Subject: Press module for our assembly machines

We build machines that press bearings, bushes and pins into small housings. Air cylinders give us neither a known force nor a known depth, so we need an electromechanical press module: a servo-driven press cylinder that also reports its force. We expect to take 400 a year.

It must press with 7 kN, with short peaks of 14 kN, over a stroke of 400 mm at up to 250 mm/s. Tooling of up to 48 kg hangs on it. The tooling has its own guide pillars, but it must not turn by more than half a degree in all. Plan for a million pressings, each with full force over the last 20 mm.

The module hangs from our frame by its upper end, on four M8 screws on a 56.5 mm square (ISO 15552, size 63). The tool end is an M16 x 1.5 male thread. Drawn in, the module may be 800 mm long over everything. Seen from above it must fit 280 x 120 mm. It must weigh less than 25 kg.

Our cabinet holds the servo drive (400 V, 2.3 kW at the motor shaft) and the controller, which has 24 V and reads 4 to 20 mA. If power fails, the press must hold its place against the full 7 kN. When power returns it must know where it is without a reference run. It works in a dry, clean hall inside the machine's guard; IP40 is enough.

This is a mid-priced product: cost matters, but not before a dependable force reading. Our maker is a machine shop that turns and mills. Tooling money covers one or two simple dies and a special cutter, not casting or moulding tools. Two fitters assemble the modules with hand tools, a small press and an oven.

## Design

**1. What the press has to do**

- Pressing at 7 kN and 250 mm/s is 1.75 kW at the rod.
- The 14 kN peak is the working load for the thrust path.
- In the other direction there is only tooling: 48 kg x (9.8 + 2) m/s² = 570 N, with 2 m/s² assumed for acceleration.
- Pressing pushes the module up against the frame. The thrust path should therefore be solid metal, and the screws should only carry the hanging weight of module and tooling.

**2. A screw, with the motor folded back**

An air cylinder at 6 bar needs 7000 / 0.6 = 11,700 mm², a bore of 122 mm. That is already wider than the 120 mm allowed, and it cannot hold a depth. A ball screw gives both force and place.

With the motor in line, the length is 629 mm of cylinder, 271 mm of motor and at least 40 mm for the coupling: 940 mm against 800. I put the motor beside the barrel, 117.1 mm from the screw, and join the two with a toothed belt. The length becomes 706 mm.

**3. Lead, belt ratio and motor**

- The screw is 25 x 5. At 90% efficiency it needs 7000 x 0.005 / (2π x 0.9) = 6.2 N m, and 3,000 rpm for 250 mm/s.
- The belt runs from 24 teeth to 36. The motor gives 6.2 / (1.5 x 0.96) = 4.3 N m at 4,500 rpm.
- The motor is rated for 6 N m lasting, 18 N m peak and 4,500 rpm. A 1:1 belt would ask 6.4 N m of it, a 2:1 belt 6,000 rpm. A 10 mm lead with the 1.5:1 belt would ask 8.6 N m.
- The belt is 25 mm wide with 5 mm pitch. It pulls 4.3 / 0.0191 = 225 N at rated force and twice that at the peak.
- A 4 N m spring-applied brake sits on the motor shaft. It holds 4 x 1.5 x 2π / 0.005 = 7.5 kN, even with no help from friction.
- A multi-turn absolute encoder keeps the place without power.

**4. Thrust goes straight into the frame**

Two angular contact bearings, 20 x 47 x 15, sit back to back in the drive cap. Pressing drives them up against a solid shoulder: 14 kN on the 327 mm² where ring and shoulder touch is 43 MPa. From there the force passes through the belt case's walls and the lid into the frame. The barrel carries no press force, only the nut's torque, side load and end stops, so it can be a light 6063 extrusion.

**5. Nut, rod and keeping the tool straight**

- The ball nut screws into a 7075 carrier, and the rod screws into the carrier's other end. Both butt on shoulders, so their threads do not carry the press force.
- The rod is a stainless tube, 35 outside and 27 inside, because the screw runs within it. Its smallest bearing face, at the lower end, sees 14,000 / 130 = 108 MPa.
- Two acetal shoes on the carrier run in tracks in the barrel. The play is 0.08 mm at about 33 mm radius: 0.14 degrees of twist in all.
- The rod's side guides are a dry PTFE-lined bush in the front cap and a guide ring on the carrier. An acetal ring steadies the screw's free tip inside the rod.

**6. Ends of travel**

The controller's range leaves 10 mm to a rubber buffer at each end. By estimate, still to be tested, the drive stops from full speed in 3.5 mm and the brake alone in 7.4 mm, plus what the rod travels while the brake closes. That leaves 2.6 / 250 = 10 ms for closing, and such brakes usually take longer, so the controller must limit the speed near the ends; that limit is still to be worked out. Each 8 mm buffer gives 2 mm, then metal meets metal. The buffers are for slow overruns only.

**7. Measuring force at the tool**

A load cell at the upper bearing would also read friction from shoes, guide ring, bush and wiper. I put the sensor on the rod instead. It is a 100 mm steel body with a 4 mm diaphragm and four strain gauges. An amplifier inside gives 4 to 20 mA for 1 kN of pull to 15 kN of push. The price is a sensor cable that travels with the rod.

The motor stalled at 18 N m could push about 30 kN. The diaphragm is hardened to stay elastic there; its yield is estimated at 34 kN, to be tested.

**8. Belt case and mounting**

The lid carries the four M8 mounting threads, each with a 12 mm seat for a centring ring, so the press returns to its axis after service. The motor's screws pass through slots into a plate inside the case. A screw in the end wall pulls the plate to tension the belt, with 3 mm of travel each way. A plugged port lets the fitter see the belt and measure its tension.

The belt case holds 0.60 litres of metal: 1.6 kg in aluminium, 4.7 kg in steel. With 25 kg allowed, all housings are aluminium.

**9. Wiring**

Two M17 connectors on the motor serve power with brake, and encoder with thermistor. One M8 connector serves the sensor. The motor leads end in plugs and lie in loops behind the brake, so they are joined outside the housing.

**Making, at 400 a year**

- Extruded: barrel and motor housing, one die each. A pull broach sizes the barrel's bore and tracks, so the section must be constant.
- Turned, then milled: caps, carrier, motor flange, rear housing, sensor base and lock nut. Seats that must share an axis are cut in one chucking.
- Turned and ground: rod and motor shaft. The diaphragm is turned, hardened, then ground on its pilot and seating land.
- Milled: belt case, lid, motor plate, encoder cover and shoes.
- Cut from sheet: gaskets and buffers.
- Bought: ball screw, bearings, belt, pulleys, frameless motor, brake, encoder, bush, seals, connectors and gauges.

**Assembly**

1. Fit bearings, retainer, buffer and gasket into the drive cap.
2. Build carrier, guides, tip support and rod onto the ball screw. Pass the screw through the bearings and tighten the lock nut.
3. Slide on the barrel. Bolt the belt case through the drive cap into it.
4. Fit the front cap with bush, wiper and buffer.
5. Build the motor from the flange back and bolt it to its plate.
6. Loop the belt over the motor pulley, slide the plain screw pulley into it, tension, and close the lid.
7. Build the sensor, screw it on, then fit stud and nut. Set the encoder's zero and calibrate the sensor through their connectors.

The nut is greased at mid-stroke through a plugged port in the barrel.

**Check against the brief**

- 7 kN: met, 4.3 of 6 N m.
- 14 kN peak: the motor needs 8.6 of its 18 N m, and screw and bearings are rated for 15 and 21 kN; belt and sensor are to be tested. Within 2.3 kW the peak is there up to about 140 mm/s, not at full speed; the buyer must be asked if that is enough. The drive's current limit must be set, since a stalled motor exceeds the bearings' 21 kN rating.
- Stroke 400 mm: met, 420 mm of travel between the buffers less 10 at each end. Speed 250 mm/s: the motor reaches it at its rated speed, with none in reserve; the screw's whip at 3,000 rpm is to be tested.
- 2.3 kW: met, 1750 / (0.9 x 0.96) = 2.0 kW at the shaft.
- 48 kg tooling: met, 570 N, or about 900 N in a stop from full speed, against the 1 kN of pull that the sensor reads.
- Twist: met when new, 0.14 degrees, and under 0.3 at the limits of tolerance; growth with wear is to be tested.
- Size: met, 706 mm long and 252 x 105 mm from above, connectors and plug included.
- Mass: estimated at 19.4 kg. The large sensor may bring it to about 21 kg; to be weighed.
- Mounting and tool threads: met, four M8 on a 56.5 mm square and M16 x 1.5 male.
- Holding 7 kN without power: met, 7.5 kN at the brake's rated torque, with friction as the reserve. Place known at power-up: met, 126 motor turns of the encoder's 4,096.
- Known depth: not shown; the give of belt, screw and sensor under load has to be calculated.
- 4 to 20 mA signal: met; accuracy to be tested.
- A million pressings: the screw's 15 kN rating gives (15/7)³ = 9.8 million loaded turns, at four turns a pressing 2.5 million pressings. Peaks of 14 kN over more than 4 mm of each would bring that under a million, so the buyer must say how long they last. Wear of shoes, bush, wiper and belt is to be tested.
- IP40: to be tested. The motor's joints and the case's slots have no seals.
- Price: not costed.

Weak spots, the last two still open:

- Fully out, the tool end has about 0.6 mm of free play each way, so the tooling's own pillars are needed.
- Changing the belt means taking the module off the machine, because the lid is the mount.
- The sensor has no overload stop, so the work must be met slowly; how slowly must be found from the moving parts' energy and set in the controller.
- The brake holds through the belt. If that breaks, the tooling can drop: the screw needs a brake of its own, or the machine a catch.

design.py (build123d, millimetres) builds the pieces and their assembly, and ends with product, the parts list, where each made piece names the folder of its shop programs. Part 1 of 3:

FILE: design.py
"""Electromechanical press module, 7 kN: a ball screw cylinder with a belt side drive, a servo motor and a force sensor.

Drive and controller stand in a cabinet of their own, which is left out: the wiring ends at the module's three connectors.
The press has no guard of its own: it runs only inside the guard of the machine that carries it.
"""

import math

from build123d import *


# ---- General
EDGE = 0.5  # lead-in on turned corners
THREAD_EDGE = 1  # lead-in on fine threads
FINE = 1.5  # pitch of the fine threads
RELIEF = 2.5  # width of a thread relief
PILOT_PLAY = 0.05
GASKET_T, GASKET_SEAT, GASKET_PLAY = 1.5, 1.2, 0.2  # flat gaskets are squeezed by a fifth and fill under 85% of their seats, so metal bears on metal
CLEARANCE = {2.5: 2.9, 3: 3.4, 4: 4.5, 5: 5.5, 6: 6.6, 8: 9}
TAP_DRILL = {2.5: 2.05, 3: 2.5, 4: 3.3, 5: 4.2, 6: 5, 8: 6.8}
COUNTERBORE = {3: 6.5, 4: 8, 5: 10, 6: 11, 8: 14}
SCREW_HEAD = {2.5: (4.5, 2), 3: (5.5, 2.5), 4: (7, 3), 5: (8.5, 4), 6: (10, 5), 8: (13, 6)}  # ISO 4762: head, key
PITCH = {2.5: 0.45, 3: 0.5, 4: 0.7, 5: 0.8, 6: 1, 8: 1.25}

# ---- Ratings
FORCE = 7000
STROKE = 400
OVERTRAVEL = 10  # from each end of the stroke to its buffer; from 250 mm/s the drive stops in 3.5 mm, the brake alone in 7.4
PARKED = 1  # the rod stands drawn right in, this far from the rear buffer
LEAD = 5

# ---- Barrel and caps
BARREL_W, BARREL_FACE, BARREL_L = 75, 60, 482
BEAD_W, BEAD_R, COVE_W, COVE_FROM, COVE_R, FACE_ROUND = 70, 1.5, 71, 63, 5.5, 0.3  # each corner is a bead between two coves
LINE_W, LINE_DEEP = 1.6, 0.6  # the line down each face
BARREL_BORE = 63
TRACK_R, TRACK_PLAY = 33.5, 0.08  # the side tracks take the guide shoes; through the other two the air passes the carrier
BOLT_SQUARE = 56.5  # ISO 15552 size 63, M8
PORT_THREAD = 21
GREASE_PORT_D, NIPPLE_L = 7, 5  # at mid-stroke a pointed nozzle reaches the carrier's nipple through a plugged port in the back
VENT_D, VENT_PITCH, VENT_L, VENT_DOWN = 8, 1, 4, 30
CAP_GASKET_D, CAP_GASKET_W = 70, 2.4
DRIVE_CAP_L, DRIVE_SPIGOT_L, CAP_PILOT_D, CAP_PILOT_L = 37, 4, 60, 11
FRONT_CAP_L, FRONT_SPIGOT_L, FRONT_COUNTERBORE = 35, 9, 9

# ---- Fixed bearing and end stops
THRUST = (20, 47, 15)  # bore, outside, width; a preloaded pair, back to back
THRUST_UP, THRUST_SHOULDER_D = 6, 40
RETAINER_D, RETAINER_L, RETAINER_NOSE_L, RETAINER_HOLE = 56, 11, 2, 41
PIN_HOLE_D, PIN_HOLE_R, PIN_HOLE_DEEP = 4, 23.9, 5
LOCK_NUT_D, LOCK_NUT_L, LOCK_NUT_NOSE_D, LOCK_NUT_FLATS, LOCK_NUT_FLAT_L, LOCK_PITCH, GRUB_UP = 34, 16, 28.5, 30, 7, 1, 12
BUFFER_T, BUFFER_CRUSH = 8, 2  # squeezed by a quarter, either buffer lets the carrier meet the cap
REAR_BUFFER, REAR_BUFFER_ROOM, FRONT_BUFFER = (54, 43), 58, (60, 49)  # outside and inside

# ---- Ball screw, carrier and rod
SCREW_D, SCREW_THREAD_L, SCREW_END_D, SCREW_END_L, TIP_D, TIP_L = 25, 475, 17, 29, 15, 14
NUT_D, NUT_BODY_L, NUT_NOSE_D, NUT_NOSE_L, NUT_FLATS, NUT_FLAT_L, NUT_OUT = 40, 33, 35, 10, 36, 10, 16  # a screw-in nut, M35 x 1.5
CARRIER_D, CARRIER_BODY_L, CARRIER_NECK_D, CARRIER_L = 62, 39, 46, 44
NUT_GAP, NUT_PLAY, ROD_SEAT = 1, 0.03, 32  # the rod butts on a shoulder, clear of the nut's wiper, and breathes through the gap
WAY_D, GREASE_GROOVE_D, GREASE_GROOVE_W = 2.5, 42, 3  # the groove feeds the nut's grease hole however the nut is turned
RING_T, RING_W, RING_DOWN, RING_PLAY, RING_END_PLAY, RING_SPLIT = 1.5, 8, 2, 0.06, 0.1, 2  # the guide ring takes the rod's side load
SHOE_L, SHOE_W, SHOE_T, SHOE_GRIP, SHOE_FLOOR, SHOE_DOWN, SHOE_EDGE = 24, 8, 6.2, 0.06, 27, 24, 0.3  # two shoes take the nut's torque
MAGNET_D, MAGNET_T, MAGNET_FLOOR, MAGNET_DOWN = 6, 3, 27, 31  # behind the front face, for switches that the user may strap to the barrel
SUPPORT_D, SUPPORT_L, SUPPORT_FLATS = 26.6, 10, 25
ROD_D, ROD_BORE, ROD_L, ROD_THREAD_L = 35, 27, 468, 13
ROD_PLAY = 0.025  # the running face is 35 f7, the shaft for an ISO 3547 bush
PLUG_D, PLUG_L, COLLAR_D, COLLAR_L, COLLAR_FLATS, COLLAR_FLAT_L = 30, 16, 34.6, 15, 30, 13  # the flats take a DIN 3110 spanner with the sensor on
TOOL_D = 16  # M16 x 1.5, the rod thread of ISO 15552 size 63
BUSH_D, BUSH_L, BUSH_PLAY, BUSH_GRIP, BUSH_LIP = 39, 25, 0.05, 0.06, 2  # ISO 3547, lined with PTFE to run dry; its bore as fitted
WIPER_D, WIPER_T = 45, 5

# ---- Force sensor
SENSOR_D, BASE_L, SEAM, RIM_L, HUB_D, HUB_L = 100, 21, 2.5, 9.5, 30, 13
BASE_FLOOR, BASE_POCKET_D, LAND_D, SENSOR_PILOT_L = 16, 70, 93, 4
SEAM_CORD, PILOT_CORD, PILOT_SEAT_D, PILOT_SEAT = 3, 1.5, 74.2, 1.15  # one O-ring fills the seam, one seals inside the screws
SPANNER_HOLE_D, SPANNER_HOLE_L = 8, 5  # for a hook spanner, at the back
WEB_D, WEB_T, WEB_ROOT, HUB_ROOT = 66, 4, 1.5, 3  # the measuring diaphragm: 185 MPa in the hub's root and 0.76 mV/V at 7 kN
SENSOR_CIRCLE, SENSOR_SCREWS, SENSOR_COUNTERBORE, SENSOR_THREAD = 82, 8, 5.5, 11.5
SOCKET_D, SOCKET_PITCH, SOCKET_DOWN, SOCKET_SPOT_D, SOCKET_SPOT, SOCKET_OUT = 8, 0.5, 7, 11, 0.6, 17
WELL_X, WELL_L, WELL_W, WELL_DEEP = 27, 15, 11, 13  # room for the socket's leads
GAUGE_L, GAUGE_W, GAUGE_T = 6, 4, 0.2
GAUGES = ((17, 90), (28, 90), (17, 270), (28, 270))  # radius and angle: two arms in tension, two in compression
TERMINAL_X, TERMINAL_L, TERMINAL_W, RIBBON_R = 22, 12, 6, 30  # the gauges' leads end on bonded pads; a flat cable lies in half a turn from there to the board
STUD_L, STUD_IN, TOOL_NUT_T, TOOL_NUT_FLATS = 40, 16, 8, 24
BOARD_T, BOARD_HOLE, PLUG_IN, PLUG_UP = 1.6, 3.2, 2.5, 1.5  # JST SH sockets: mouth from the rim and above the board
AMPLIFIER_D, AMPLIFIER_HOLE_R, AMPLIFIER_ANGLES, SPACER_L, BOARD_THREAD = 56, 23.5, (50, 135, 290), 3, 7.5

# ---- Belt drive
CASE_LEFT, CASE_RIGHT, CASE_W, CASE_H, CASE_BEVEL = -55, 194, 104, 63, 2
CASE_FLOOR, ROOM_R = 10, 10.5
SCREW_ROOM_W, MOTOR_ROOM_W, MOTOR_ROOM_LEFT, MOTOR_ROOM_RIGHT = 74, 94, 56, 174
LID_T, NOTCH_DEEP, NOTCH_Y, NOTCH_R = 14, 9, 38.5, 5.5
NOTCHES = ((CASE_LEFT - 10, -29.5), (29.5, 52.5), (180, CASE_RIGHT + 10))
LID_SCREW_X, LID_SCREW_Y = (-41, 41, 187), 45
LID_SCREW_FREE, LID_THREAD = 18, 33  # the threads lie deep in the case, so that the screws stretch over four diameters
LID_HOLLOW_DEEP, LID_GASKET_T, LID_GASKET_SEAT, GASKET_OUT, GASKET_IN, GROOVE_IN = 10, 2, 1.6, 3, 0.8, 2.5
MOUNT_THREAD, LID_PAD_T, LID_WELL_D, LID_WELL_DEEP = 17, 9, 26, 2  # a pad under the lid keeps the mounting threads blind
CENTRING_D, CENTRING_DEEP = 12, 2.1  # seats for centring rings put the press back on its axis
BELT_PORT_D, BELT_PORT_X = 20, 85  # through a plugged port in the back the belt is seen and its tension measured
DOWELS, DOWEL_D, DOWEL_L, DOWEL_IN, DOWEL_HOLE_L, DOWEL_GRIP, DOWEL_PLAY = ((-47, -22), (-47, 22)), 5, 12, 7, 8, 0.02, 0.1
TENSION_TRAVEL, TENSION_COUNTERBORE, TENSION_THREAD = 3, 7, 15
PLATE_W, PLATE_T, PLATE_R, PLATE_HOLE = 93, 10, 6, 50
BELT_PITCH, BELT_TEETH, BELT_W, SCREW_TEETH, MOTOR_TEETH = 5, 77, 25, 36, 24  # HTD 5M
BELT_BACK, BELT_LAND = 1.17, 0.57  # outside and inside the pitch line
BELT_TOOTH = ((0.58, 1.94), (1.07, 1.61), (1.44, 0.97), (1.8, 0))
PULLEY_UP, PULLEY_HUB_L, PULLEY_RIM_T, PULLEY_FACE, SHAFT_END_L, END_THREAD = 12, 11, 1.5, 27, 40, 16  # only the motor's pulley has a hub and rims
END_WASHER_D, END_WASHER_T = 22, 4  # hardened, since it spans the pulley's bore; its screw is tightened to 8 N m
SCREW_KEY, MOTOR_KEY, BRAKE_KEY = (5, 25, 3), (6, 28, 3.5), (5, 12, 3)  # DIN 6885 A: width, length, depth in the shaft

# ---- Motor
MOTOR_W, FLANGE_T, FLANGE_R, MOTOR_CIRCLE, MOTOR_PILOT_D, MOTOR_PILOT_L = 98, 8, 8, 115, 70, 3
HOUSING_L, PAD_W, PAD_FLAT, PAD_DROP, PAD_STEP, HOUSING_ROUND = 167, 56, 36, 1.5, 4, 1
REAR_L, REAR_SIDE_W, REAR_FRONT_W, REAR_ROUND = 57, 57, 40, 2
COVER_TIERS = ((13, 86, 48, 40, 98), (28, 62, 70, 36, 96), (39, 36, 90, 30, 96))  # depth, width, side flat, front flat, length
COVER_ROOM_L, COVER_WELL_D, COVER_WELL_L, COVER_SCREW_X, COVER_SCREW_Y, COVER_GRIP, COVER_THREAD = 9, 56, 24, 10, 43, 14, 8
COVER_PILOT_L, COVER_PILOT_WALL = 2, 2
STATOR_D, STATOR_BORE, STACK_L, STACK_DOWN, COIL_L, AIR_GAP, SLOTS, POLES = 80, 47, 90, 45, 18, 0.5, 12, 10
STATOR_GRIP = 0.1  # shrunk in at 150 C; 0.03 is left at 100 C
HOUSING_BORE, REGISTER_D, REGISTER_L, REGISTER_PLAY, TIE_SQUARE, TIE_THREAD, TIE_GRIP, REAR_TIE_GRIP = 77, 82, 3, 0.06, 65, 14.5, 3.5, 38
FRONT_BEARING, REAR_BEARING = (25, 52, 15), (17, 40, 12)  # 6205 and 6203
FLANGE_HOLE, FLANGE_HUB_D, FLANGE_HUB_L = 45, 64, 21
REAR_HUB_D, REAR_HUB_L, REAR_HOLE, REAR_WALL, BRAKE_ROOM_D, WAVE_H = 48, 12, 31, 8, 76, 1.9
MOTOR_END_D, SHAFT_COLLAR_D, ROTOR_BORE, ROTOR_OVER, SHAFT_NECK_D, BRAKE_BORE, GLUE, HUB_PLAY = 19, 32, 28, 2, 22, 14, 0.04, 0.02
BRAKE_D, BRAKE_L, BRAKE_CIRCLE, BRAKE_FLANGE, BRAKE_DISC, BRAKE_PLATE, BRAKE_HUB_D, BRAKE_HUB_L = 64, 35, 54, 4, 5, 5, 24, 18
BRAKE_GAP = 0.1
BRAKE_ANGLES, LEAD_R, LEAD_HOLE, LEAD_ANGLE = (60, 180, 300), 34, 7, 38
EARTH_R, EARTH_ANGLE, LUG_T, LUG_L, EARTH_WASHER_T = 31.5, -110, 0.8, 15, 0.9
STUB_D, STUB_L, STUB_THREAD = 8, 10, 10  # the encoder's hollow shaft is drawn onto this stub by a central screw
ENCODER_D, ENCODER_L, ENCODER_GAP, ENCODER_HUB_L, ENCODER_HOLE_R = 36, 24, 1, 14, 23
ENCODER_RING, ENCODER_FOOT_D = (43, 37, 0.2), 8  # its spring ring (outside, inside, sheet) stands off the brake on two feet, so that it floats along the shaft
ENCODER_PLUG, ENCODER_PLUG_IN, ENCODER_PLUG_ANGLE, ENCODER_PLUG_DOWN = (4, 10, 7), 4, 150, 14
CONNECTOR_Y, CONNECTOR_DOWN, CONNECTOR_OUT, CONNECTOR_L, ELBOW_W = 14.25, 41, 20, 46, 17.6
ELBOW = ((9, 8.5, 2), (25, 8.5, 3), (31, -16, 3), (31, -24, 1), (9, -24, 1))  # seen from the front
FOOT_W, FOOT_T, FOOT_SQUARE, FOOT_THREAD, CONNECTOR_HOLE = 28, 2.5, 22.6, 7, 18  # the flange of an M17 socket, four M2.5
INSERT_D, INSERT_L, INSERT_OUT, INSERT_KEY, PLUG_GRIP = 14, 12, 6, 2, 0.06  # the leads end in a keyed plug, mated outside before the socket is screwed on
CIRCLIPS = {15: (1, 14.3, 1.1, 3.6, 2.2), 25: (1.2, 23.9, 1.3, 4.4, 3), 52: (2, 55, 2.15, 6.7, 4.7)}  # thickness, groove, slot, lug, back

# ---- Worked out
SCREW_PITCH_R, MOTOR_PITCH_R = (n * BELT_PITCH / (2 * math.pi) for n in (SCREW_TEETH, MOTOR_TEETH))
_free = (BELT_TEETH - (SCREW_TEETH + MOTOR_TEETH) / 2) * BELT_PITCH
MOTOR_X = round((_free + math.sqrt(_free**2 - 8 * (SCREW_PITCH_R - MOTOR_PITCH_R) ** 2)) / 4, 2)
BELT_LEAN = math.asin((SCREW_PITCH_R - MOTOR_PITCH_R) / MOTOR_X)
PULLEY_L = PULLEY_HUB_L + PULLEY_FACE + 2 * PULLEY_RIM_T
MOTOR_SQUARE = round(MOTOR_CIRCLE / math.sqrt(2), 1)
THRUST_L = 2 * THRUST[2]
REAR_DOWN = FLANGE_T + HOUSING_L
BRAKE_DOWN = REAR_DOWN + REAR_WALL
BRAKE_KEY_DOWN = BRAKE_DOWN + BRAKE_FLANGE + BRAKE_HUB_L / 2
KEY_UP = PULLEY_UP + SHAFT_END_L / 2
SCREW_PULLEY_L = PULLEY_FACE + 2 * PULLEY_RIM_T
SCREW_PULLEY_UP = PULLEY_UP + PULLEY_HUB_L
JOURNAL_L = THRUST_L - THRUST_UP + SCREW_PULLEY_UP
BELT_UP = SCREW_PULLEY_UP + SCREW_PULLEY_L / 2
STUB_DOWN = BRAKE_DOWN + BRAKE_L + ENCODER_GAP
SHAFT_TAIL = STUB_DOWN + STUB_L
SPIGOT_D = BARREL_BORE - PILOT_PLAY
TRACK_W = SHOE_W + SHOE_GRIP + TRACK_PLAY
RING_D = BARREL_BORE - RING_PLAY
ROD_FACE_D = ROD_D - ROD_PLAY
NUT_SEAT = NUT_BODY_L - NUT_OUT
NUT_ROOM_L = NUT_SEAT + NUT_NOSE_L + NUT_GAP
NIPPLE_DOWN = NUT_SEAT - GREASE_GROOVE_W / 2
NUT_GRUB_DOWN = NUT_SEAT + NUT_NOSE_L / 2
BREATHER_DOWN = NUT_ROOM_L - 1.5
FRONT_STOP = FRONT_SPIGOT_L + BUFFER_T - BUFFER_CRUSH - (CARRIER_L - CARRIER_BODY_L)
RETAINER_END = THRUST_UP - THRUST_L - RETAINER_L
WEB_DOWN = SEAM + RIM_L - WEB_T
CAP_GASKET = (CAP_GASKET_D - 2 * GASKET_PLAY, CAP_GASKET_D - 2 * GASKET_PLAY - 2 * CAP_GASKET_W)
MOTOR_SLOT_W = MOTOR_PILOT_D + 0.2
MAGNET_SEAT_D = MAGNET_D + 0.1
COVER_PILOT_D = BRAKE_ROOM_D - 0.1
COVER_ROOM_D = BRAKE_ROOM_D - 2 * COVER_PILOT_WALL

# ---- Heights with the rod in; the module hangs by its lid, and the tool stud ends at z = 0
CASE_Z = 629
LID_Z = CASE_Z + CASE_H
BARREL_Z = CASE_Z - DRIVE_CAP_L
FRONT_Z = BARREL_Z - BARREL_L
SCREW_Z = CASE_Z + THRUST_UP - THRUST_L
REAR_BUFFER_Z = SCREW_Z - RETAINER_L - BUFFER_T
CARRIER_Z = REAR_BUFFER_Z - PARKED
FRONT_BUFFER_Z = FRONT_Z + FRONT_SPIGOT_L
STROKE_FROM = OVERTRAVEL - PARKED  # the controller's limits, from the parked rod
STROKE_TO = STROKE_FROM + STROKE
ROD_Z = CARRIER_Z - ROD_SEAT
BASE_Z = ROD_Z - ROD_L - COLLAR_L
DIAPHRAGM_Z = BASE_Z - BASE_L
HUB_Z = DIAPHRAGM_Z - SEAM - RIM_L - HUB_L
TOOL_Z = HUB_Z + STUD_IN - STUD_L
AMPLIFIER_Z = BASE_Z - BASE_FLOOR - SPACER_L
ENCODER_Z = CASE_Z - BRAKE_DOWN - BRAKE_L
CONNECTOR_Z = CASE_Z - REAR_DOWN - CONNECTOR_DOWN
NIPPLE_Z = CARRIER_Z - NIPPLE_DOWN
GREASE_Z = NIPPLE_Z - STROKE_FROM - STROKE / 2

# ---- Turned shapes: the top, then (diameter, lower end[, lead-in[, root radius]]) step by step. Grooves: (root diameter, lower end, width)
DRIVE_CAP_PILOT = [CAP_PILOT_L, (CAP_PILOT_D - PILOT_PLAY, 0)]
DRIVE_CAP_SPIGOT = [-DRIVE_CAP_L, (SPIGOT_D, -DRIVE_CAP_L - DRIVE_SPIGOT_L)]
DRIVE_CAP_BORE = [CAP_PILOT_L, (THRUST_SHOULDER_D, THRUST_UP), (THRUST[1], THRUST_UP - THRUST_L + 1), (RETAINER_D, RETAINER_END - FINE, 0.3),
                  (REAR_BUFFER_ROOM, -DRIVE_CAP_L - DRIVE_SPIGOT_L, 0.2)]
DRIVE_CAP_RELIEF = (RETAINER_D + 0.4, THRUST_UP - THRUST_L + 1 - RELIEF, RELIEF)
FRONT_CAP_SPIGOT = [FRONT_STOP, (FRONT_BUFFER[1] - 0.2, FRONT_SPIGOT_L, 0.3), (SPIGOT_D, 0)]
BUSH_END = FRONT_SPIGOT_L - BUSH_L
FRONT_CAP_BORE = [FRONT_STOP, (BUSH_D, BUSH_END), (ROD_D + 2, BUSH_END - BUSH_LIP, 0.3), (WIPER_D, -FRONT_CAP_L)]
RETAINER_OUTSIDE = [0, (THRUST[1] - 0.6, -RETAINER_NOSE_L, 0.3), (RETAINER_D, -RETAINER_L, THREAD_EDGE)]
RETAINER_BORE = [0, (RETAINER_HOLE, -RETAINER_L, 0.3)]
LOCK_NUT_OUTSIDE = [LOCK_NUT_L, (LOCK_NUT_D, 1.5), (LOCK_NUT_NOSE_D, 0, 0.3)]
LOCK_NUT_BORE = [LOCK_NUT_L, (THRUST[0], 0, 0.3)]
CARRIER_OUTSIDE = [0, (CARRIER_D, -CARRIER_BODY_L), (CARRIER_NECK_D, -CARRIER_L)]
CARRIER_BORE = [0, (NUT_D + NUT_PLAY, -NUT_SEAT), (NUT_NOSE_D, -NUT_ROOM_L, 0.1), (ROD_BORE, -ROD_SEAT, 0.3), (ROD_D, -CARRIER_L, 0.3)]
CARRIER_GROOVE = (GREASE_GROOVE_D, -NUT_SEAT, GREASE_GROOVE_W)
NUT_RELIEF = (NUT_NOSE_D + 0.4, -NUT_ROOM_L, RELIEF)
CARRIER_RELIEF = (ROD_D + 0.4, -ROD_SEAT - RELIEF, RELIEF)
RING_GROOVE = (RING_D - 2 * RING_T, -RING_DOWN - RING_W - RING_END_PLAY, RING_W + RING_END_PLAY)
SUPPORT_OUTSIDE = [0, (SUPPORT_D, -SUPPORT_L, 1)]
SUPPORT_BORE = [0, (TIP_D - 0.04, -SUPPORT_L)]
ROD_OUTSIDE = [0, (ROD_D, -ROD_L, THREAD_EDGE)]
ROD_INSIDE = [0, (ROD_BORE, PLUG_L + 1 + RELIEF - ROD_L, 0.3), (PLUG_D, -ROD_L, 0.2)]
ROD_RELIEF = (PLUG_D + 0.4, PLUG_L + 1 - ROD_L, RELIEF)
PLUG_OUTSIDE = [PLUG_L, (PLUG_D, 0, THREAD_EDGE), (COLLAR_D, -COLLAR_L), (TOOL_D, -COLLAR_L - BASE_FLOOR, THREAD_EDGE)]
PLUG_RELIEFS = ((PLUG_D - 2.3, 0, RELIEF), (TOOL_D - 2.3, -COLLAR_L - RELIEF, RELIEF))
BASE_OUTSIDE = [0, (SENSOR_D, -BASE_L)]
BASE_BORE = [0, (TOOL_D, -BASE_FLOOR, 0.3), (BASE_POCKET_D, PILOT_SEAT - BASE_L, 0.3), (PILOT_SEAT_D, -BASE_L, 0.2)]
DIAPHRAGM_OUTSIDE = [SENSOR_PILOT_L, (BASE_POCKET_D - PILOT_PLAY, 0), (LAND_D, -SEAM, 0.3), (SENSOR_D, -SEAM - RIM_L), (HUB_D, -SEAM - RIM_L - HUB_L, EDGE, HUB_ROOT)]
DIAPHRAGM_BORE = [SENSOR_PILOT_L, (WEB_D, -WEB_DOWN, 0.3, WEB_ROOT), (TOOL_D, -SEAM - RIM_L - HUB_L, 0.3)]
STUD_OUTSIDE = [STUD_L, (TOOL_D, 0, 1.5)]
FLANGE_PILOT = [MOTOR_PILOT_L, (MOTOR_PILOT_D, 0)]
FLANGE_HUB = [-FLANGE_T, (REGISTER_D - REGISTER_PLAY, -FLANGE_T - REGISTER_L), (FLANGE_HUB_D, -FLANGE_HUB_L)]
FLANGE_BORE = [MOTOR_PILOT_L, (FLANGE_HOLE, 0), (FRONT_BEARING[1], -FLANGE_HUB_L)]
FLANGE_GROOVE = (CIRCLIPS[52][1], -FRONT_BEARING[2] - CIRCLIPS[52][2], CIRCLIPS[52][2])
HOUSING_INSIDE = [0, (REGISTER_D, -REGISTER_L - 1), (STATOR_D - STATOR_GRIP, FLANGE_T - STACK_DOWN - STACK_L, 0.4), (HOUSING_BORE, REGISTER_L + 1 - HOUSING_L, 0.3),
                  (REGISTER_D, -HOUSING_L)]
REAR_HUB = [REAR_HUB_L, (REAR_HUB_D, REGISTER_L), (REGISTER_D - REGISTER_PLAY, 0)]
REAR_BORE = [REAR_HUB_L, (REAR_BEARING[1], -WAVE_H), (REAR_HOLE, -REAR_WALL, 0.3), (BRAKE_ROOM_D, -REAR_L)]
SHAFT_OUTSIDE = [PULLEY_UP + SHAFT_END_L, (MOTOR_END_D - HUB_PLAY, PULLEY_UP), (FRONT_BEARING[0], -FRONT_BEARING[2]), (SHAFT_COLLAR_D, ROTOR_OVER - STACK_DOWN),
                 (ROTOR_BORE - GLUE, -STACK_DOWN - STACK_L - ROTOR_OVER), (SHAFT_NECK_D, REAR_BEARING[2] - REAR_DOWN), (REAR_BEARING[0], -REAR_DOWN - 2),
                 (BRAKE_BORE - HUB_PLAY, -STUB_DOWN), (STUB_D - HUB_PLAY, -SHAFT_TAIL)]
SHAFT_GROOVE = (CIRCLIPS[25][1], 0, CIRCLIPS[25][2])

UP = (Align.CENTER, Align.CENTER, Align.MIN)
DOWN = (Align.CENTER, Align.CENTER, Align.MAX)


# ---------------------------------------------------------------- Sketch helpers
def polar(radius, angle):
    return radius * math.cos(math.radians(angle)), radius * math.sin(math.radians(angle))


def square(side, x=0):
    return [(x + i * side / 2, j * side / 2) for i, j in ((1, 1), (-1, 1), (-1, -1), (1, -1))]


def mirrored(quarter):
    """A whole outline, anticlockwise, from its corners (x, y, radius) in the first quadrant."""
    half = quarter + [(-x, y, r) for x, y, r in reversed(quarter)]
    return half + [(-x, -y, r) for x, y, r in half]


def oblong(left, right, width, radius):
    return [(right, width / 2, radius), (left, width / 2, radius), (left, -width / 2, radius), (right, -width / 2, radius)]


def outline(corners, plane=Plane.XY):
    """The face within corners (x, y, radius)."""
    with BuildSketch(mode=Mode.PRIVATE) as sketch:
        with BuildLine():
            Polyline([c[:2] for c in corners], close=True)
        make_face()
        for x, y, radius in corners:
            if radius:
                fillet(sketch.vertices().sort_by_distance((x, y, 0))[0], radius)
    face = sketch.face()
    return plane * (face if face.normal_at().Z > 0 else -face)


def contour(steps, inside=False):
    """The corners (radius, z, rounding) of a turned shape from the top down, with a lead-in on each corner that stands out."""
    out = -1 if inside else 1
    corners, top = [], steps[0]
    rows = [(*step, *(EDGE, 0)[len(step) - 2:]) for step in steps[1:]]
    for k, (d, bottom, edge, root) in enumerate(rows):
        for z, way, other in ((top, -1, k - 1), (bottom, 1, k + 1)):
            if 0 <= other < len(rows) and out * (rows[other][0] - d) > 0:
                corners.append((d / 2, z, root))
            else:
                corners += [(d / 2 - out * edge, z, 0), (d / 2, z + way * edge, 0)][::-way]
        top = bottom
    return corners


def turned(steps, inside=False):
    """Half section of a turned outside, or of the room in a bore."""
    return outline([(0, steps[0], 0), *contour(steps, inside), (0, steps[-1][1], 0)], Plane.XZ)


def standing(steps, foot):
    """Half section of a spigot or pilot; its end at foot stands on a face and has no lead-in."""
    corners = [c for c in contour(steps) if c[1] != foot]
    d = steps[1][0] if foot == steps[0] else steps[-1][0]
    corners = [(d / 2, foot, 0), *corners[1:]] if foot == steps[0] else [*corners[:-1], (d / 2, foot, 0)]
    return outline([(0, steps[0], 0), *corners, (0, steps[-1][1], 0)], Plane.XZ)


def band(inner, outer, z, height):
    """Half section of a plain ring between two diameters."""
    return outline([(inner / 2, z, 0), (outer / 2, z, 0), (outer / 2, z + height, 0), (inner / 2, z + height, 0)], Plane.XZ)


def drill_depth(d, thread):
    return thread + 3 * PITCH[d]


def drilled(d, depth, thread_d=0, thread=0):
    """Half section of a blind hole below z = 0 with the drill's point, tapped to the depth thread."""
    mouth = [(thread_d / 2, 0, 0), (thread_d / 2, -thread, 0), (d / 2, -thread, 0)] if thread else [(d / 2, 0, 0)]
    return outline([(0, 0, 0), *mouth, (d / 2, -depth, 0), (0, -depth - 0.18 * d, 0)], Plane.XZ)


def blind_hole(d, depth, thread_d=0, thread=0):
    with BuildPart(mode=Mode.PRIVATE) as hole:
        revolve(drilled(d, depth, thread_d, thread), Axis.Z)
    return hole.part


def tapped_hole(d, thread):
    return blind_hole(TAP_DRILL[d], drill_depth(d, thread), d, thread)


def from_below(points, z):
    return [Location((x, y, z), (180, 0, 0)) for x, y in points]


def radial(angle, radius, z):
    """A place whose z axis points outward."""
    return Rot(0, 0, angle) * Pos(radius, 0, z) * Rot(0, 90, 0)


def keyway(key, shaft_d, z):
    width, length, depth = key
    with BuildPart(mode=Mode.PRIVATE) as way:
        with BuildSketch(Plane(radial(0, shaft_d / 2 - depth, z))):
            SlotOverall(length, width)
        extrude(amount=width)
    return way.part


CAP_CORNER = [(BARREL_W / 2, BARREL_FACE / 2, FACE_ROUND), (COVE_W / 2, COVE_FROM / 2, COVE_R), (BEAD_W / 2, BEAD_W / 2, BEAD_R)]
CAP_OUTLINE = mirrored(CAP_CORNER + [(y, x, r) for x, y, r in CAP_CORNER[1::-1]])
CASE_OUTLINE = [(x + (CASE_LEFT + CASE_RIGHT) / 2, y, r) for x, y, r in
                mirrored([((CASE_RIGHT - CASE_LEFT) / 2, CASE_W / 2 - CASE_BEVEL, 0), ((CASE_RIGHT - CASE_LEFT) / 2 - CASE_BEVEL, CASE_W / 2, 0)])]
HOUSING_PAD = [(MOTOR_W / 2, PAD_FLAT / 2, HOUSING_ROUND), (MOTOR_W / 2 - PAD_DROP, PAD_W / 2, HOUSING_ROUND), (MOTOR_W / 2 - PAD_STEP, PAD_W / 2, HOUSING_ROUND)]
HOUSING_OUTLINE = mirrored(HOUSING_PAD + [(y, x, r) for x, y, r in HOUSING_PAD[::-1]])
REAR_OUTLINE = mirrored([(MOTOR_W / 2, REAR_SIDE_W / 2, REAR_ROUND), (REAR_FRONT_W / 2, MOTOR_W / 2, REAR_ROUND)])
COVER_OUTLINES = [mirrored([(w / 2, side / 2, REAR_ROUND), (front / 2, length / 2, REAR_ROUND)]) for _, w, side, front, length in COVER_TIERS]
FLANGE_OUTLINE = oblong(-MOTOR_W / 2, MOTOR_W / 2, MOTOR_W, FLANGE_R)
PLATE_OUTLINE = oblong(-PLATE_W / 2, PLATE_W / 2, PLATE_W, PLATE_R)
LID_SCREWS = [(x, side * LID_SCREW_Y) for x in LID_SCREW_X for side in (-1, 1)]
COVER_SCREWS = [(i * COVER_SCREW_X, j * COVER_SCREW_Y) for i in (-1, 1) for j in (-1, 1)]
RIM_SCREWS = [polar(SENSOR_CIRCLE / 2, (k + 0.5) * 360 / SENSOR_SCREWS) for k in range(SENSOR_SCREWS)]
BRAKE_SCREWS = [polar(BRAKE_CIRCLE / 2, a) for a in BRAKE_ANGLES]
AMPLIFIER_SCREWS = [polar(AMPLIFIER_HOLE_R, a) for a in AMPLIFIER_ANGLES]
ENCODER_SCREWS = [(0, side * ENCODER_HOLE_R) for side in (-1, 1)]
FOOT_SCREWS = [(z, y + side * CONNECTOR_Y) for side in (-1, 1) for z, y in square(FOOT_SQUARE)]  # along the motor and across it
LEAD_HOLES = [polar(LEAD_R, side * LEAD_ANGLE) for side in (-1, 1)]
PIN_HOLES = [polar(PIN_HOLE_R, a) for a in range(0, 360, 90)]
SHOE_ANGLES, BACK_ANGLE, FRONT_ANGLE = (0, 180), 90, 270


def belt_room(grow=0):
    """The room in the belt case: narrow round the screw's pulley, wide for the motor plate."""
    narrow, wide, r = SCREW_ROOM_W / 2 + grow, MOTOR_ROOM_W / 2 + grow, ROOM_R + grow
    slope = MOTOR_ROOM_LEFT - 0.41 * grow
    half = [(MOTOR_ROOM_RIGHT + grow, wide, r), (slope + wide - narrow, wide, r), (slope, narrow, ROOM_R - grow), (-narrow, narrow, r)]
    return half + [(x, -y, r) for x, y, r in reversed(half)]


def notch(left, right, side):
    return [(x, y + side * (NOTCH_Y + CASE_W / 4), r) for x, y, r in oblong(left, right, CASE_W / 2, NOTCH_R)]


LID_HOLLOW = oblong(MOTOR_ROOM_LEFT + ROOM_R, MOTOR_ROOM_RIGHT - 2 * GROOVE_IN, MOTOR_ROOM_W - 4 * GROOVE_IN, ROOM_R)
LID_PAD = oblong(GROOVE_IN - SCREW_ROOM_W / 2, SCREW_ROOM_W / 2 - GROOVE_IN, SCREW_ROOM_W - 2 * GROOVE_IN, ROOM_R - GROOVE_IN)


# ---------------------------------------------------------------- Cylinder
def barrel_bore(stock=0):
    with BuildSketch(mode=Mode.PRIVATE) as bore:
        Circle(BARREL_BORE / 2 - stock)
        with PolarLocations(0, 2, angular_range=180):
            RectangleRounded(2 * (TRACK_R - stock), TRACK_W - 2 * stock, 0.4)
    return bore.face()


def barrel_section(stock=0):
    with BuildSketch(mode=Mode.PRIVATE) as section:
        add(outline(CAP_OUTLINE))
        add(barrel_bore(stock), mode=Mode.SUBTRACT)
        with PolarLocations(BARREL_W / 2, 4):
            Polygon((0, LINE_W / 2), (-LINE_DEEP, 0), (0, -LINE_W / 2), align=None, mode=Mode.SUBTRACT)
        with Locations(*square(BOLT_SQUARE)):
            Circle(TAP_DRILL[8] / 2, mode=Mode.SUBTRACT)
    return section.face()


def make_barrel():
    with BuildPart() as barrel:
        extrude(barrel_section(), BARREL_L, dir=(0, 0, -1))
        with Locations(*square(BOLT_SQUARE), *from_below(square(BOLT_SQUARE), -BARREL_L)):
            Cylinder(4, PORT_THREAD, align=DOWN, mode=Mode.SUBTRACT)
        for z, d in ((GREASE_Z - BARREL_Z, GREASE_PORT_D), (-VENT_DOWN, VENT_D)):  # grease port and vent in the back face
            with Locations(radial(BACK_ANGLE, BARREL_W / 2, z)):
                Cylinder(d / 2, BARREL_W / 4, align=DOWN, mode=Mode.SUBTRACT)
    return barrel.part


def make_drive_cap():
    with BuildPart() as cap:
        extrude(outline(CAP_OUTLINE), -DRIVE_CAP_L)
        revolve(standing(DRIVE_CAP_PILOT, 0), Axis.Z)
        revolve(standing(DRIVE_CAP_SPIGOT, -DRIVE_CAP_L), Axis.Z)
        revolve(turned(DRIVE_CAP_BORE, inside=True), Axis.Z, mode=Mode.SUBTRACT)
        revolve(band(THRUST[1], *DRIVE_CAP_RELIEF), Axis.Z, mode=Mode.SUBTRACT)
        revolve(band(SPIGOT_D, CAP_GASKET_D, -DRIVE_CAP_L, GASKET_SEAT), Axis.Z, mode=Mode.SUBTRACT)
        with Locations(*square(BOLT_SQUARE)):
            Hole(CLEARANCE[8] / 2)
    return cap.part


def make_front_cap():
    with BuildPart() as cap:
        extrude(outline(CAP_OUTLINE), -FRONT_CAP_L)
        revolve(standing(FRONT_CAP_SPIGOT, 0), Axis.Z)
        revolve(turned(FRONT_CAP_BORE, inside=True), Axis.Z, mode=Mode.SUBTRACT)
        revolve(band(SPIGOT_D, CAP_GASKET_D, -GASKET_SEAT, GASKET_SEAT), Axis.Z, mode=Mode.SUBTRACT)
        with Locations(*from_below(square(BOLT_SQUARE), -FRONT_CAP_L)):
            CounterBoreHole(CLEARANCE[8] / 2, COUNTERBORE[8] / 2, FRONT_COUNTERBORE)
    return cap.part


def flat_ring(outer, inner, thickness):
    with BuildPart() as ring:
        with BuildSketch():
            Circle(outer / 2)
            Circle(inner / 2, mode=Mode.SUBTRACT)
        extrude(amount=thickness)
    return ring.part


def sleeve(outside, bore):
    with BuildPart() as piece:
        revolve(turned(outside), Axis.Z)
        revolve(turned(bore, inside=True), Axis.Z, mode=Mode.SUBTRACT)
    return piece.part


def make_cap_gasket():
    return flat_ring(*CAP_GASKET, GASKET_T)


def make_rear_buffer():
    return flat_ring(*REAR_BUFFER, BUFFER_T)


def make_front_buffer():
    return flat_ring(*FRONT_BUFFER, BUFFER_T)


def make_bearing_retainer():
    with BuildPart() as retainer:
        revolve(turned(RETAINER_OUTSIDE), Axis.Z)
        revolve(turned(RETAINER_BORE, inside=True), Axis.Z, mode=Mode.SUBTRACT)
        with Locations(*from_below(PIN_HOLES, -RETAINER_L)):  # for a pin spanner
            add(blind_hole(PIN_HOLE_D, PIN_HOLE_DEEP), mode=Mode.SUBTRACT)
    return retainer.part


def make_lock_nut():
    with BuildPart() as nut:
        revolve(turned(LOCK_NUT_OUTSIDE), Axis.Z)
        revolve(turned(LOCK_NUT_BORE, inside=True), Axis.Z, mode=Mode.SUBTRACT)
        with Locations((0, 0, LOCK_NUT_L)), GridLocations(0, LOCK_NUT_FLATS + LOCK_NUT_D, 1, 2):
            Box(LOCK_NUT_D, LOCK_NUT_D, LOCK_NUT_FLAT_L, align=DOWN, mode=Mode.SUBTRACT)
        with Locations(radial(0, 0, GRUB_UP)):  # two M4 set screws
            Cylinder(2, LOCK_NUT_D, mode=Mode.SUBTRACT)
    return nut.part


def make_nut_carrier():
    with BuildPart() as carrier:
        revolve(turned(CARRIER_OUTSIDE), Axis.Z)
        revolve(turned(CARRIER_BORE, inside=True), Axis.Z, mode=Mode.SUBTRACT)
        for groove in (CARRIER_GROOVE, NUT_RELIEF, CARRIER_RELIEF):
            revolve(band(ROD_BORE, *groove), Axis.Z, mode=Mode.SUBTRACT)
        root, z, width = RING_GROOVE
        revolve(band(root, BARREL_BORE, z, width), Axis.Z, mode=Mode.SUBTRACT)
        with BuildSketch(*[Plane(radial(a, SHOE_FLOOR, -SHOE_DOWN)) for a in SHOE_ANGLES]):
            SlotOverall(SHOE_L, SHOE_W)
        extrude(amount=SHOE_T, mode=Mode.SUBTRACT)
        with Locations(radial(BACK_ANGLE, CARRIER_D / 2, -NIPPLE_DOWN)):
            add(tapped_hole(6, NIPPLE_L + EDGE), mode=Mode.SUBTRACT)
        with Locations(*[radial(BACK_ANGLE, 0, -down) for down in (NIPPLE_DOWN, BREATHER_DOWN)]):  # grease way and breather
            Cylinder(WAY_D / 2, CARRIER_D, align=UP, mode=Mode.SUBTRACT)
        with Locations(radial(FRONT_ANGLE, 0, -NUT_GRUB_DOWN)):  # an M4 set screw locks the nut
            Cylinder(2, CARRIER_D, align=UP, mode=Mode.SUBTRACT)
        with Locations(radial(FRONT_ANGLE, MAGNET_FLOOR, -MAGNET_DOWN)):
            Cylinder(MAGNET_SEAT_D / 2, SHOE_T, align=UP, mode=Mode.SUBTRACT)
    return carrier.part


def make_guide_shoe():
    with BuildPart() as shoe:
        with BuildSketch():
            SlotOverall(SHOE_L, SHOE_W + SHOE_GRIP)
        extrude(amount=SHOE_T)
        chamfer(shoe.edges().filter_by(Plane.XY), SHOE_EDGE)
    return shoe.part


def make_tip_support():
    with BuildPart() as support:
        revolve(turned(SUPPORT_OUTSIDE), Axis.Z)
        revolve(turned(SUPPORT_BORE, inside=True), Axis.Z, mode=Mode.SUBTRACT)
        Box(2 * SUPPORT_D, SUPPORT_FLATS, SUPPORT_L, align=DOWN, mode=Mode.INTERSECT)  # air passes the flats
    return support.part


def make_rod():
    with BuildPart() as rod:
        revolve(turned(ROD_OUTSIDE), Axis.Z)
        revolve(turned(ROD_INSIDE, inside=True), Axis.Z, mode=Mode.SUBTRACT)
        revolve(band(ROD_BORE, *ROD_RELIEF), Axis.Z, mode=Mode.SUBTRACT)
        revolve(band(ROD_FACE_D, BUSH_D, -ROD_L, ROD_L - ROD_THREAD_L), Axis.Z, mode=Mode.SUBTRACT)
    return rod.part


def make_rod_end():
    with BuildPart() as plug:
        revolve(turned(PLUG_OUTSIDE), Axis.Z)
        for root, z, width in PLUG_RELIEFS:
            revolve(band(root, ROD_D, z, width), Axis.Z, mode=Mode.SUBTRACT)
        with Locations((0, 0, -COLLAR_L)), GridLocations(0, COLLAR_FLATS + ROD_D, 1, 2):
            Box(ROD_D, ROD_D, COLLAR_FLAT_L, align=UP, mode=Mode.SUBTRACT)
    return plug.part


# ---------------------------------------------------------------- Force sensor
def make_sensor_base():
    with BuildPart() as base:
        revolve(turned(BASE_OUTSIDE), Axis.Z)
        revolve(turned(BASE_BORE, inside=True), Axis.Z, mode=Mode.SUBTRACT)
        with Locations(*from_below(RIM_SCREWS, -BASE_L)):
            add(tapped_hole(5, SENSOR_THREAD), mode=Mode.SUBTRACT)
        with Locations(*from_below(AMPLIFIER_SCREWS, -BASE_FLOOR)):
            add(tapped_hole(3, BOARD_THREAD), mode=Mode.SUBTRACT)
        with BuildSketch(Plane.XY.offset(-BASE_FLOOR)), Locations((WELL_X, 0)):
            SlotOverall(WELL_L, WELL_W)
        extrude(amount=WELL_DEEP, mode=Mode.SUBTRACT)
        with Locations(radial(0, SENSOR_D / 2, -SOCKET_DOWN)):
            CounterBoreHole(SOCKET_D / 2, SOCKET_SPOT_D / 2, SOCKET_SPOT, SENSOR_D / 2 - WELL_X)
        with Locations(radial(90, SENSOR_D / 2, -BASE_L / 2)):
            add(blind_hole(SPANNER_HOLE_D, SPANNER_HOLE_L), mode=Mode.SUBTRACT)
    return base.part


def make_sensor_diaphragm():
    with BuildPart() as diaphragm:
        revolve(turned(DIAPHRAGM_OUTSIDE), Axis.Z)
        revolve(turned(DIAPHRAGM_BORE, inside=True), Axis.Z, mode=Mode.SUBTRACT)
        with Locations(*from_below(RIM_SCREWS, -SEAM - RIM_L)):
            CounterBoreHole(CLEARANCE[5] / 2, COUNTERBORE[5] / 2, SENSOR_COUNTERBORE)
    return diaphragm.part


def make_tool_stud():
    with BuildPart() as stud:
        revolve(turned(STUD_OUTSIDE), Axis.Z)
    return stud.part


def make_amplifier_board():
    with BuildPart() as board:
        with BuildSketch():
            Circle(AMPLIFIER_D / 2)
            with Locations(*[(x, -y) for x, y in AMPLIFIER_SCREWS]):  # it hangs with its parts downward
                Circle(BOARD_HOLE / 2, mode=Mode.SUBTRACT)
        extrude(amount=BOARD_T)
    return board.part


# ---------------------------------------------------------------- Belt drive
def make_belt_case():
    with BuildPart() as case:
        extrude(outline(CASE_OUTLINE), CASE_H)
        extrude(outline(belt_room(), Plane.XY.offset(CASE_FLOOR)), CASE_H, mode=Mode.SUBTRACT)
        with BuildSketch():
            Circle(CAP_PILOT_D / 2)
            with Locations(*square(BOLT_SQUARE)):
                Circle(CLEARANCE[8] / 2)
            with Locations((MOTOR_X, 0)):  # the motor slides to tension the belt
                SlotCenterToCenter(2 * TENSION_TRAVEL, MOTOR_SLOT_W)
            with Locations(*square(MOTOR_SQUARE, MOTOR_X)):
                SlotCenterToCenter(2 * TENSION_TRAVEL, CLEARANCE[6])
        extrude(amount=CASE_FLOOR, mode=Mode.SUBTRACT)
        with Locations((0, 0, CASE_H)):
            with Locations(*LID_SCREWS):
                add(tapped_hole(6, LID_THREAD), mode=Mode.SUBTRACT)
                add(blind_hole(CLEARANCE[6], LID_SCREW_FREE), mode=Mode.SUBTRACT)
            with Locations(*DOWELS):
                add(blind_hole(DOWEL_D - DOWEL_GRIP, DOWEL_HOLE_L), mode=Mode.SUBTRACT)
        with Locations(radial(0, CASE_RIGHT, CASE_FLOOR + PLATE_T / 2)):
            CounterBoreHole(CLEARANCE[5] / 2, COUNTERBORE[5] / 2, TENSION_COUNTERBORE, CASE_RIGHT - MOTOR_ROOM_RIGHT)
        with Locations(Pos(BELT_PORT_X, 0) * radial(BACK_ANGLE, 0, BELT_UP)):
            Cylinder(BELT_PORT_D / 2, CASE_W, align=UP, mode=Mode.SUBTRACT)
    return case.part


def make_lid():
    with BuildPart() as lid:
        extrude(outline(CASE_OUTLINE), LID_T)
        extrude(outline(LID_PAD), -LID_PAD_T)
        with Locations((0, 0, LID_WELL_DEEP)):  # room for the pulley's screw and washer
            Cylinder(LID_WELL_D / 2, LID_PAD_T + LID_WELL_DEEP, align=DOWN, mode=Mode.SUBTRACT)
        for left, right in NOTCHES:
            for side in (-1, 1):
                extrude(outline(notch(left, right, side), Plane.XY.offset(LID_T)), -NOTCH_DEEP, mode=Mode.SUBTRACT)
        with BuildSketch():
            add(outline(belt_room(GASKET_OUT)))
            add(outline(belt_room(-GROOVE_IN)), mode=Mode.SUBTRACT)
        extrude(amount=LID_GASKET_SEAT, mode=Mode.SUBTRACT)
        extrude(outline(LID_HOLLOW), LID_HOLLOW_DEEP, mode=Mode.SUBTRACT)
        with Locations(*LID_SCREWS):
            Hole(CLEARANCE[6] / 2)
        with Locations((0, 0, LID_T)), Locations(*square(BOLT_SQUARE)):  # mounting face: four M8 on the square of ISO 15552 size 63
            add(tapped_hole(8, MOUNT_THREAD), mode=Mode.SUBTRACT)
            Hole(CENTRING_D / 2, CENTRING_DEEP)
        with Locations(*from_below(DOWELS, 0)):
            add(blind_hole(DOWEL_D + DOWEL_PLAY, DOWEL_IN), mode=Mode.SUBTRACT)
    return lid.part


def make_lid_gasket():
    with BuildPart() as gasket:
        extrude(outline(belt_room(GASKET_OUT - GASKET_PLAY)), LID_GASKET_T)
        extrude(outline(belt_room(-GASKET_IN)), LID_GASKET_T, mode=Mode.SUBTRACT)
    return gasket.part


def make_motor_plate():
    with BuildPart() as plate:
        extrude(outline(PLATE_OUTLINE), PLATE_T)
        Hole(PLATE_HOLE / 2)
        with Locations(*square(MOTOR_SQUARE)):
            Hole(3)
        with Locations(radial(0, PLATE_W / 2, PLATE_T / 2)):
            add(tapped_hole(5, TENSION_THREAD), mode=Mode.SUBTRACT)
    return plate.part


# ---------------------------------------------------------------- Motor
def make_motor_flange():
    with BuildPart() as flange:
        extrude(outline(FLANGE_OUTLINE), -FLANGE_T)
        revolve(standing(FLANGE_PILOT, 0), Axis.Z)
        revolve(standing(FLANGE_HUB, -FLANGE_T), Axis.Z)
        revolve(turned(FLANGE_BORE, inside=True), Axis.Z, mode=Mode.SUBTRACT)
        revolve(band(FLANGE_HOLE, *FLANGE_GROOVE), Axis.Z, mode=Mode.SUBTRACT)
        with Locations(*square(MOTOR_SQUARE)):
            Hole(CLEARANCE[6] / 2)
        with Locations(*square(TIE_SQUARE)):
            CounterBoreHole(CLEARANCE[4] / 2, COUNTERBORE[4] / 2, FLANGE_T - TIE_GRIP)
    return flange.part


def make_motor_housing():
    with BuildPart() as housing:
        extrude(outline(HOUSING_OUTLINE), -HOUSING_L)
        revolve(turned(HOUSING_INSIDE, inside=True), Axis.Z, mode=Mode.SUBTRACT)
        with Locations(*square(TIE_SQUARE), *from_below(square(TIE_SQUARE), -HOUSING_L)):
            add(tapped_hole(4, TIE_THREAD), mode=Mode.SUBTRACT)
    return housing.part


def make_rear_housing():
    with BuildPart() as rear:
        extrude(outline(REAR_OUTLINE), -REAR_L)
        revolve(standing(REAR_HUB, 0), Axis.Z)
        revolve(turned(REAR_BORE, inside=True), Axis.Z, mode=Mode.SUBTRACT)
        with Locations(*from_below(square(TIE_SQUARE), -REAR_L)):
            CounterBoreHole(CLEARANCE[4] / 2, COUNTERBORE[4] / 2, REAR_L - REAR_TIE_GRIP)
        with Locations(*from_below(COVER_SCREWS, -REAR_L)):
            add(tapped_hole(3, COVER_THREAD), mode=Mode.SUBTRACT)
        with Locations((0, 0, REGISTER_L)):
            with Locations(*BRAKE_SCREWS, polar(EARTH_R, EARTH_ANGLE)):
                Hole(2, REGISTER_L + REAR_WALL)
            with Locations(*LEAD_HOLES):
                Hole(LEAD_HOLE / 2, REGISTER_L + REAR_WALL)
        with Locations(*[Pos(0, side * CONNECTOR_Y) * radial(0, MOTOR_W / 2, -CONNECTOR_DOWN) for side in (-1, 1)]):
            Cylinder(CONNECTOR_HOLE / 2, MOTOR_W / 4, align=DOWN, mode=Mode.SUBTRACT)
        with Locations(*[Pos(0, y) * radial(0, MOTOR_W / 2, z - CONNECTOR_DOWN) for z, y in FOOT_SCREWS]):
            add(tapped_hole(2.5, FOOT_THREAD), mode=Mode.SUBTRACT)
    return rear.part

def make_encoder_cover():
    with BuildPart() as cover:
        for (depth, *_), corners in zip(COVER_TIERS, COVER_OUTLINES):
            extrude(outline(corners), -depth)
        Cylinder(COVER_PILOT_D / 2, COVER_PILOT_L, align=UP)
        with Locations((0, 0, COVER_PILOT_L)):
            CounterBoreHole(COVER_WELL_D / 2, COVER_ROOM_D / 2, COVER_PILOT_L + COVER_ROOM_L, COVER_PILOT_L + COVER_WELL_L)
        with Locations(*from_below(COVER_SCREWS, -COVER_TIERS[-1][0])):
            CounterBoreHole(CLEARANCE[3] / 2, COUNTERBORE[3] / 2, COVER_TIERS[-1][0] - COVER_GRIP)
    return cover.part


def make_motor_shaft():
    with BuildPart() as shaft:
        revolve(turned(SHAFT_OUTSIDE), Axis.Z)
        root, z, width = SHAFT_GROOVE
        revolve(band(root, SHAFT_COLLAR_D, z, width), Axis.Z, mode=Mode.SUBTRACT)
        add(keyway(MOTOR_KEY, MOTOR_END_D, KEY_UP), mode=Mode.SUBTRACT)
        add(keyway(BRAKE_KEY, BRAKE_BORE, -BRAKE_KEY_DOWN), mode=Mode.SUBTRACT)
        with Locations((0, 0, PULLEY_UP + SHAFT_END_L)):
            add(tapped_hole(6, END_THREAD), mode=Mode.SUBTRACT)
        with Locations(*from_below([(0, 0)], -SHAFT_TAIL)):
            add(tapped_hole(3, STUB_THREAD), mode=Mode.SUBTRACT)
    return shaft.part


# ---------------------------------------------------------------- Bought parts
def make_cap_screw(d, length):
    head, key = SCREW_HEAD[d]
    with BuildPart() as screw:
        Cylinder(head / 2, d, align=UP)
        chamfer(screw.edges().sort_by(Axis.Z)[-1], d / 12)
        Cylinder(d / 2, length, align=DOWN)
        chamfer(screw.edges().sort_by(Axis.Z)[0], min(0.6, 0.12 * d))
        with BuildSketch(Plane.XY.offset(d)):
            RegularPolygon(key / 2, 6, major_radius=False)
        extrude(amount=-0.55 * d, mode=Mode.SUBTRACT)
    return screw.part


def make_tool_nut():
    with BuildPart() as nut:
        revolve(turned([TOOL_NUT_T, (TOOL_NUT_FLATS + 4, 0, 2)]), Axis.Z)
        with BuildSketch():
            RegularPolygon(TOOL_NUT_FLATS / 2, 6, major_radius=False)
            Circle(TOOL_D / 2, mode=Mode.SUBTRACT)
        extrude(amount=TOOL_NUT_T, mode=Mode.INTERSECT)
    return nut.part


def make_inner_ring(bore, outside, width):
    return sleeve([width, (bore + 0.32 * (outside - bore), 0, 0.2)], [width, (bore, 0, 0.6)])


def make_outer_ring(bore, outside, width):
    land = outside - 0.32 * (outside - bore)
    return sleeve([width, (outside, 0, 0.6)], [width, (land, width - 0.6, 0.2), (bore + 0.32 * (outside - bore) + 0.6, 0.6, 0.2), (land, 0, 0.2)])


def make_ball_screw():
    top = JOURNAL_L + SCREW_END_L
    _, groove, slot, *_ = CIRCLIPS[TIP_D]
    with BuildPart() as screw:
        revolve(turned([top, (SCREW_END_D - HUB_PLAY, JOURNAL_L), (THRUST[0], 0, 0.3), (SCREW_D, -SCREW_THREAD_L, 0.3), (TIP_D, -SCREW_THREAD_L - TIP_L)]), Axis.Z)
        revolve(band(groove, SCREW_D, -SCREW_THREAD_L - SUPPORT_L - slot, slot), Axis.Z, mode=Mode.SUBTRACT)
        add(keyway(SCREW_KEY, SCREW_END_D, JOURNAL_L + SCREW_END_L / 2), mode=Mode.SUBTRACT)
        with Locations((0, 0, top)):
            add(tapped_hole(6, END_THREAD), mode=Mode.SUBTRACT)
    return screw.part


def make_ball_nut():
    with BuildPart() as nut:
        revolve(turned([0, (NUT_D, -NUT_BODY_L, 0.3), (NUT_NOSE_D, -NUT_BODY_L - NUT_NOSE_L, THREAD_EDGE)]), Axis.Z)
        revolve(band(NUT_NOSE_D - 2.3, NUT_D, -NUT_BODY_L - RELIEF, RELIEF), Axis.Z, mode=Mode.SUBTRACT)
        with GridLocations(0, NUT_FLATS + NUT_D, 1, 2):
            Box(NUT_D, NUT_D, NUT_FLAT_L, align=DOWN, mode=Mode.SUBTRACT)
        Hole(SCREW_D / 2)
        with Locations(radial(BACK_ANGLE, 0, -NUT_OUT - NIPPLE_DOWN)):
            Cylinder(1, NUT_D, align=UP, mode=Mode.SUBTRACT)
    return nut.part


def make_guide_ring():
    with BuildPart() as ring:
        revolve(turned([0, (RING_D, -RING_W, 0.3)]), Axis.Z)
        Hole(RING_GROOVE[0] / 2)
        Box(RING_D, RING_SPLIT, RING_W, align=(Align.MIN, Align.CENTER, Align.MAX), rotation=(0, 0, 45), mode=Mode.SUBTRACT)
    return ring.part


def make_rod_bush():
    return sleeve([0, (BUSH_D + BUSH_GRIP, -BUSH_L)], [0, (ROD_D + BUSH_PLAY, -BUSH_L, 0.3)])


def make_grub_screw():
    with BuildPart() as screw:
        revolve(turned([6, (4, 0.9, 0.4), (1.9, 0, 0.1)]), Axis.Z)
        with BuildSketch(Plane.XY.offset(6)):
            RegularPolygon(1, 6, major_radius=False)
        extrude(amount=-2.5, mode=Mode.SUBTRACT)
    return screw.part


def make_circlip(size, inside=False):
    thickness, groove, _, lug, back = CIRCLIPS[size]
    way = -1 if inside else 1
    with BuildPart() as clip:
        with BuildSketch():
            with Locations((0, way * 0.2 * back)):
                Circle(groove / 2 + way * 0.8 * back)
            if inside:
                with Locations((0, -groove / 2)):
                    Rectangle(3 * lug, 2 * lug, mode=Mode.SUBTRACT)
        free = extrude(amount=thickness, mode=Mode.PRIVATE)
        if inside:
            Cylinder(groove / 2, thickness, align=UP)
            add(free, mode=Mode.SUBTRACT)
        else:
            add(free)
            with Locations((0, -groove / 2)):
                Box(3 * lug, 2 * lug, thickness, align=UP)
            Hole(groove / 2)
        with Locations((0, -groove / 2)):
            Box(lug, 3 * lug, thickness, align=UP, mode=Mode.SUBTRACT)
        with Locations(*[(side * lug, -groove / 2 - way * 0.55 * lug) for side in (-1, 1)]):
            Hole(0.2 * lug)
    return clip.part


def make_key(width, length, _):
    with BuildPart() as key:
        with BuildSketch():
            SlotOverall(length, width)
        extrude(amount=width)
        chamfer(key.edges().filter_by(Plane.XY), 0.25)
    return key.part


def make_pin(d, length, edge):
    with BuildPart() as pin:
        Cylinder(d / 2, length, align=UP)
        chamfer(pin.edges().filter_by(GeomType.CIRCLE), edge)
    return pin.part


def make_wiper():
    inner, outer = ROD_D / 2 - 0.2, WIPER_D / 2 + 0.15
    with BuildPart() as wiper:
        revolve(outline([(outer - EDGE, 0, 0), (outer, -EDGE, 0), (outer, 1 - WIPER_T, 0), (inner + 2, 1 - WIPER_T, 0), (inner + 0.8, -WIPER_T, 0),
                         (inner, -WIPER_T, 0), (inner, 1 - WIPER_T, 0), (inner + 1, -2, 0), (inner + 1, 0, 0)], Plane.XZ), Axis.Z)
    return wiper.part


def make_o_ring(bore, cord):
    with BuildPart() as ring:
        Torus((bore + cord) / 2, cord / 2)
    return ring.part


def make_grease_nipple():
    with BuildPart() as nipple:
        revolve(turned([0, (6, -NIPPLE_L)]), Axis.Z)
        CounterSinkHole(0.75, 2, counter_sink_angle=120)
        Box(6, 0.8, 1, align=DOWN, mode=Mode.SUBTRACT)
    return nipple.part


def make_port_plug(hole, wall):
    with BuildPart() as plug:  # as moulded, so its shank presses; it ends within the wall
        revolve(turned([1.2, (hole + 4, 0, 0.3), (hole + 0.4, EDGE - wall)]), Axis.Z)
    return plug.part


def make_vent():
    with BuildPart() as vent:
        revolve(turned([4, (VENT_D, -VENT_L)]), Axis.Z)
        with BuildSketch():
            RegularPolygon(5.5, 6, major_radius=False)
        extrude(amount=3)
        with Locations((0, 0, 1)):
            Cylinder(2.5, VENT_L + 1, align=DOWN, mode=Mode.SUBTRACT)
    return vent.part


def belt_point(s, h):
    """The point that lies s along the belt, clockwise from where it leaves the screw's pulley, and h outside the pitch line."""
    a, run = BELT_LEAN, MOTOR_X * math.cos(BELT_LEAN)
    if s < run:
        return (SCREW_PITCH_R + h) * math.sin(a) + s * math.cos(a), (SCREW_PITCH_R + h) * math.cos(a) - s * math.sin(a)
    s -= run
    if s < MOTOR_PITCH_R * (math.pi - 2 * a):
        t = math.pi / 2 - a - s / MOTOR_PITCH_R
        return MOTOR_X + (MOTOR_PITCH_R + h) * math.cos(t), (MOTOR_PITCH_R + h) * math.sin(t)
    s -= MOTOR_PITCH_R * (math.pi - 2 * a)
    if s < run:
        return MOTOR_X + (MOTOR_PITCH_R + h) * math.sin(a) - s * math.cos(a), -(MOTOR_PITCH_R + h) * math.cos(a) - s * math.sin(a)
    t = a - math.pi / 2 - (s - run) / SCREW_PITCH_R
    return (SCREW_PITCH_R + h) * math.cos(t), (SCREW_PITCH_R + h) * math.sin(t)
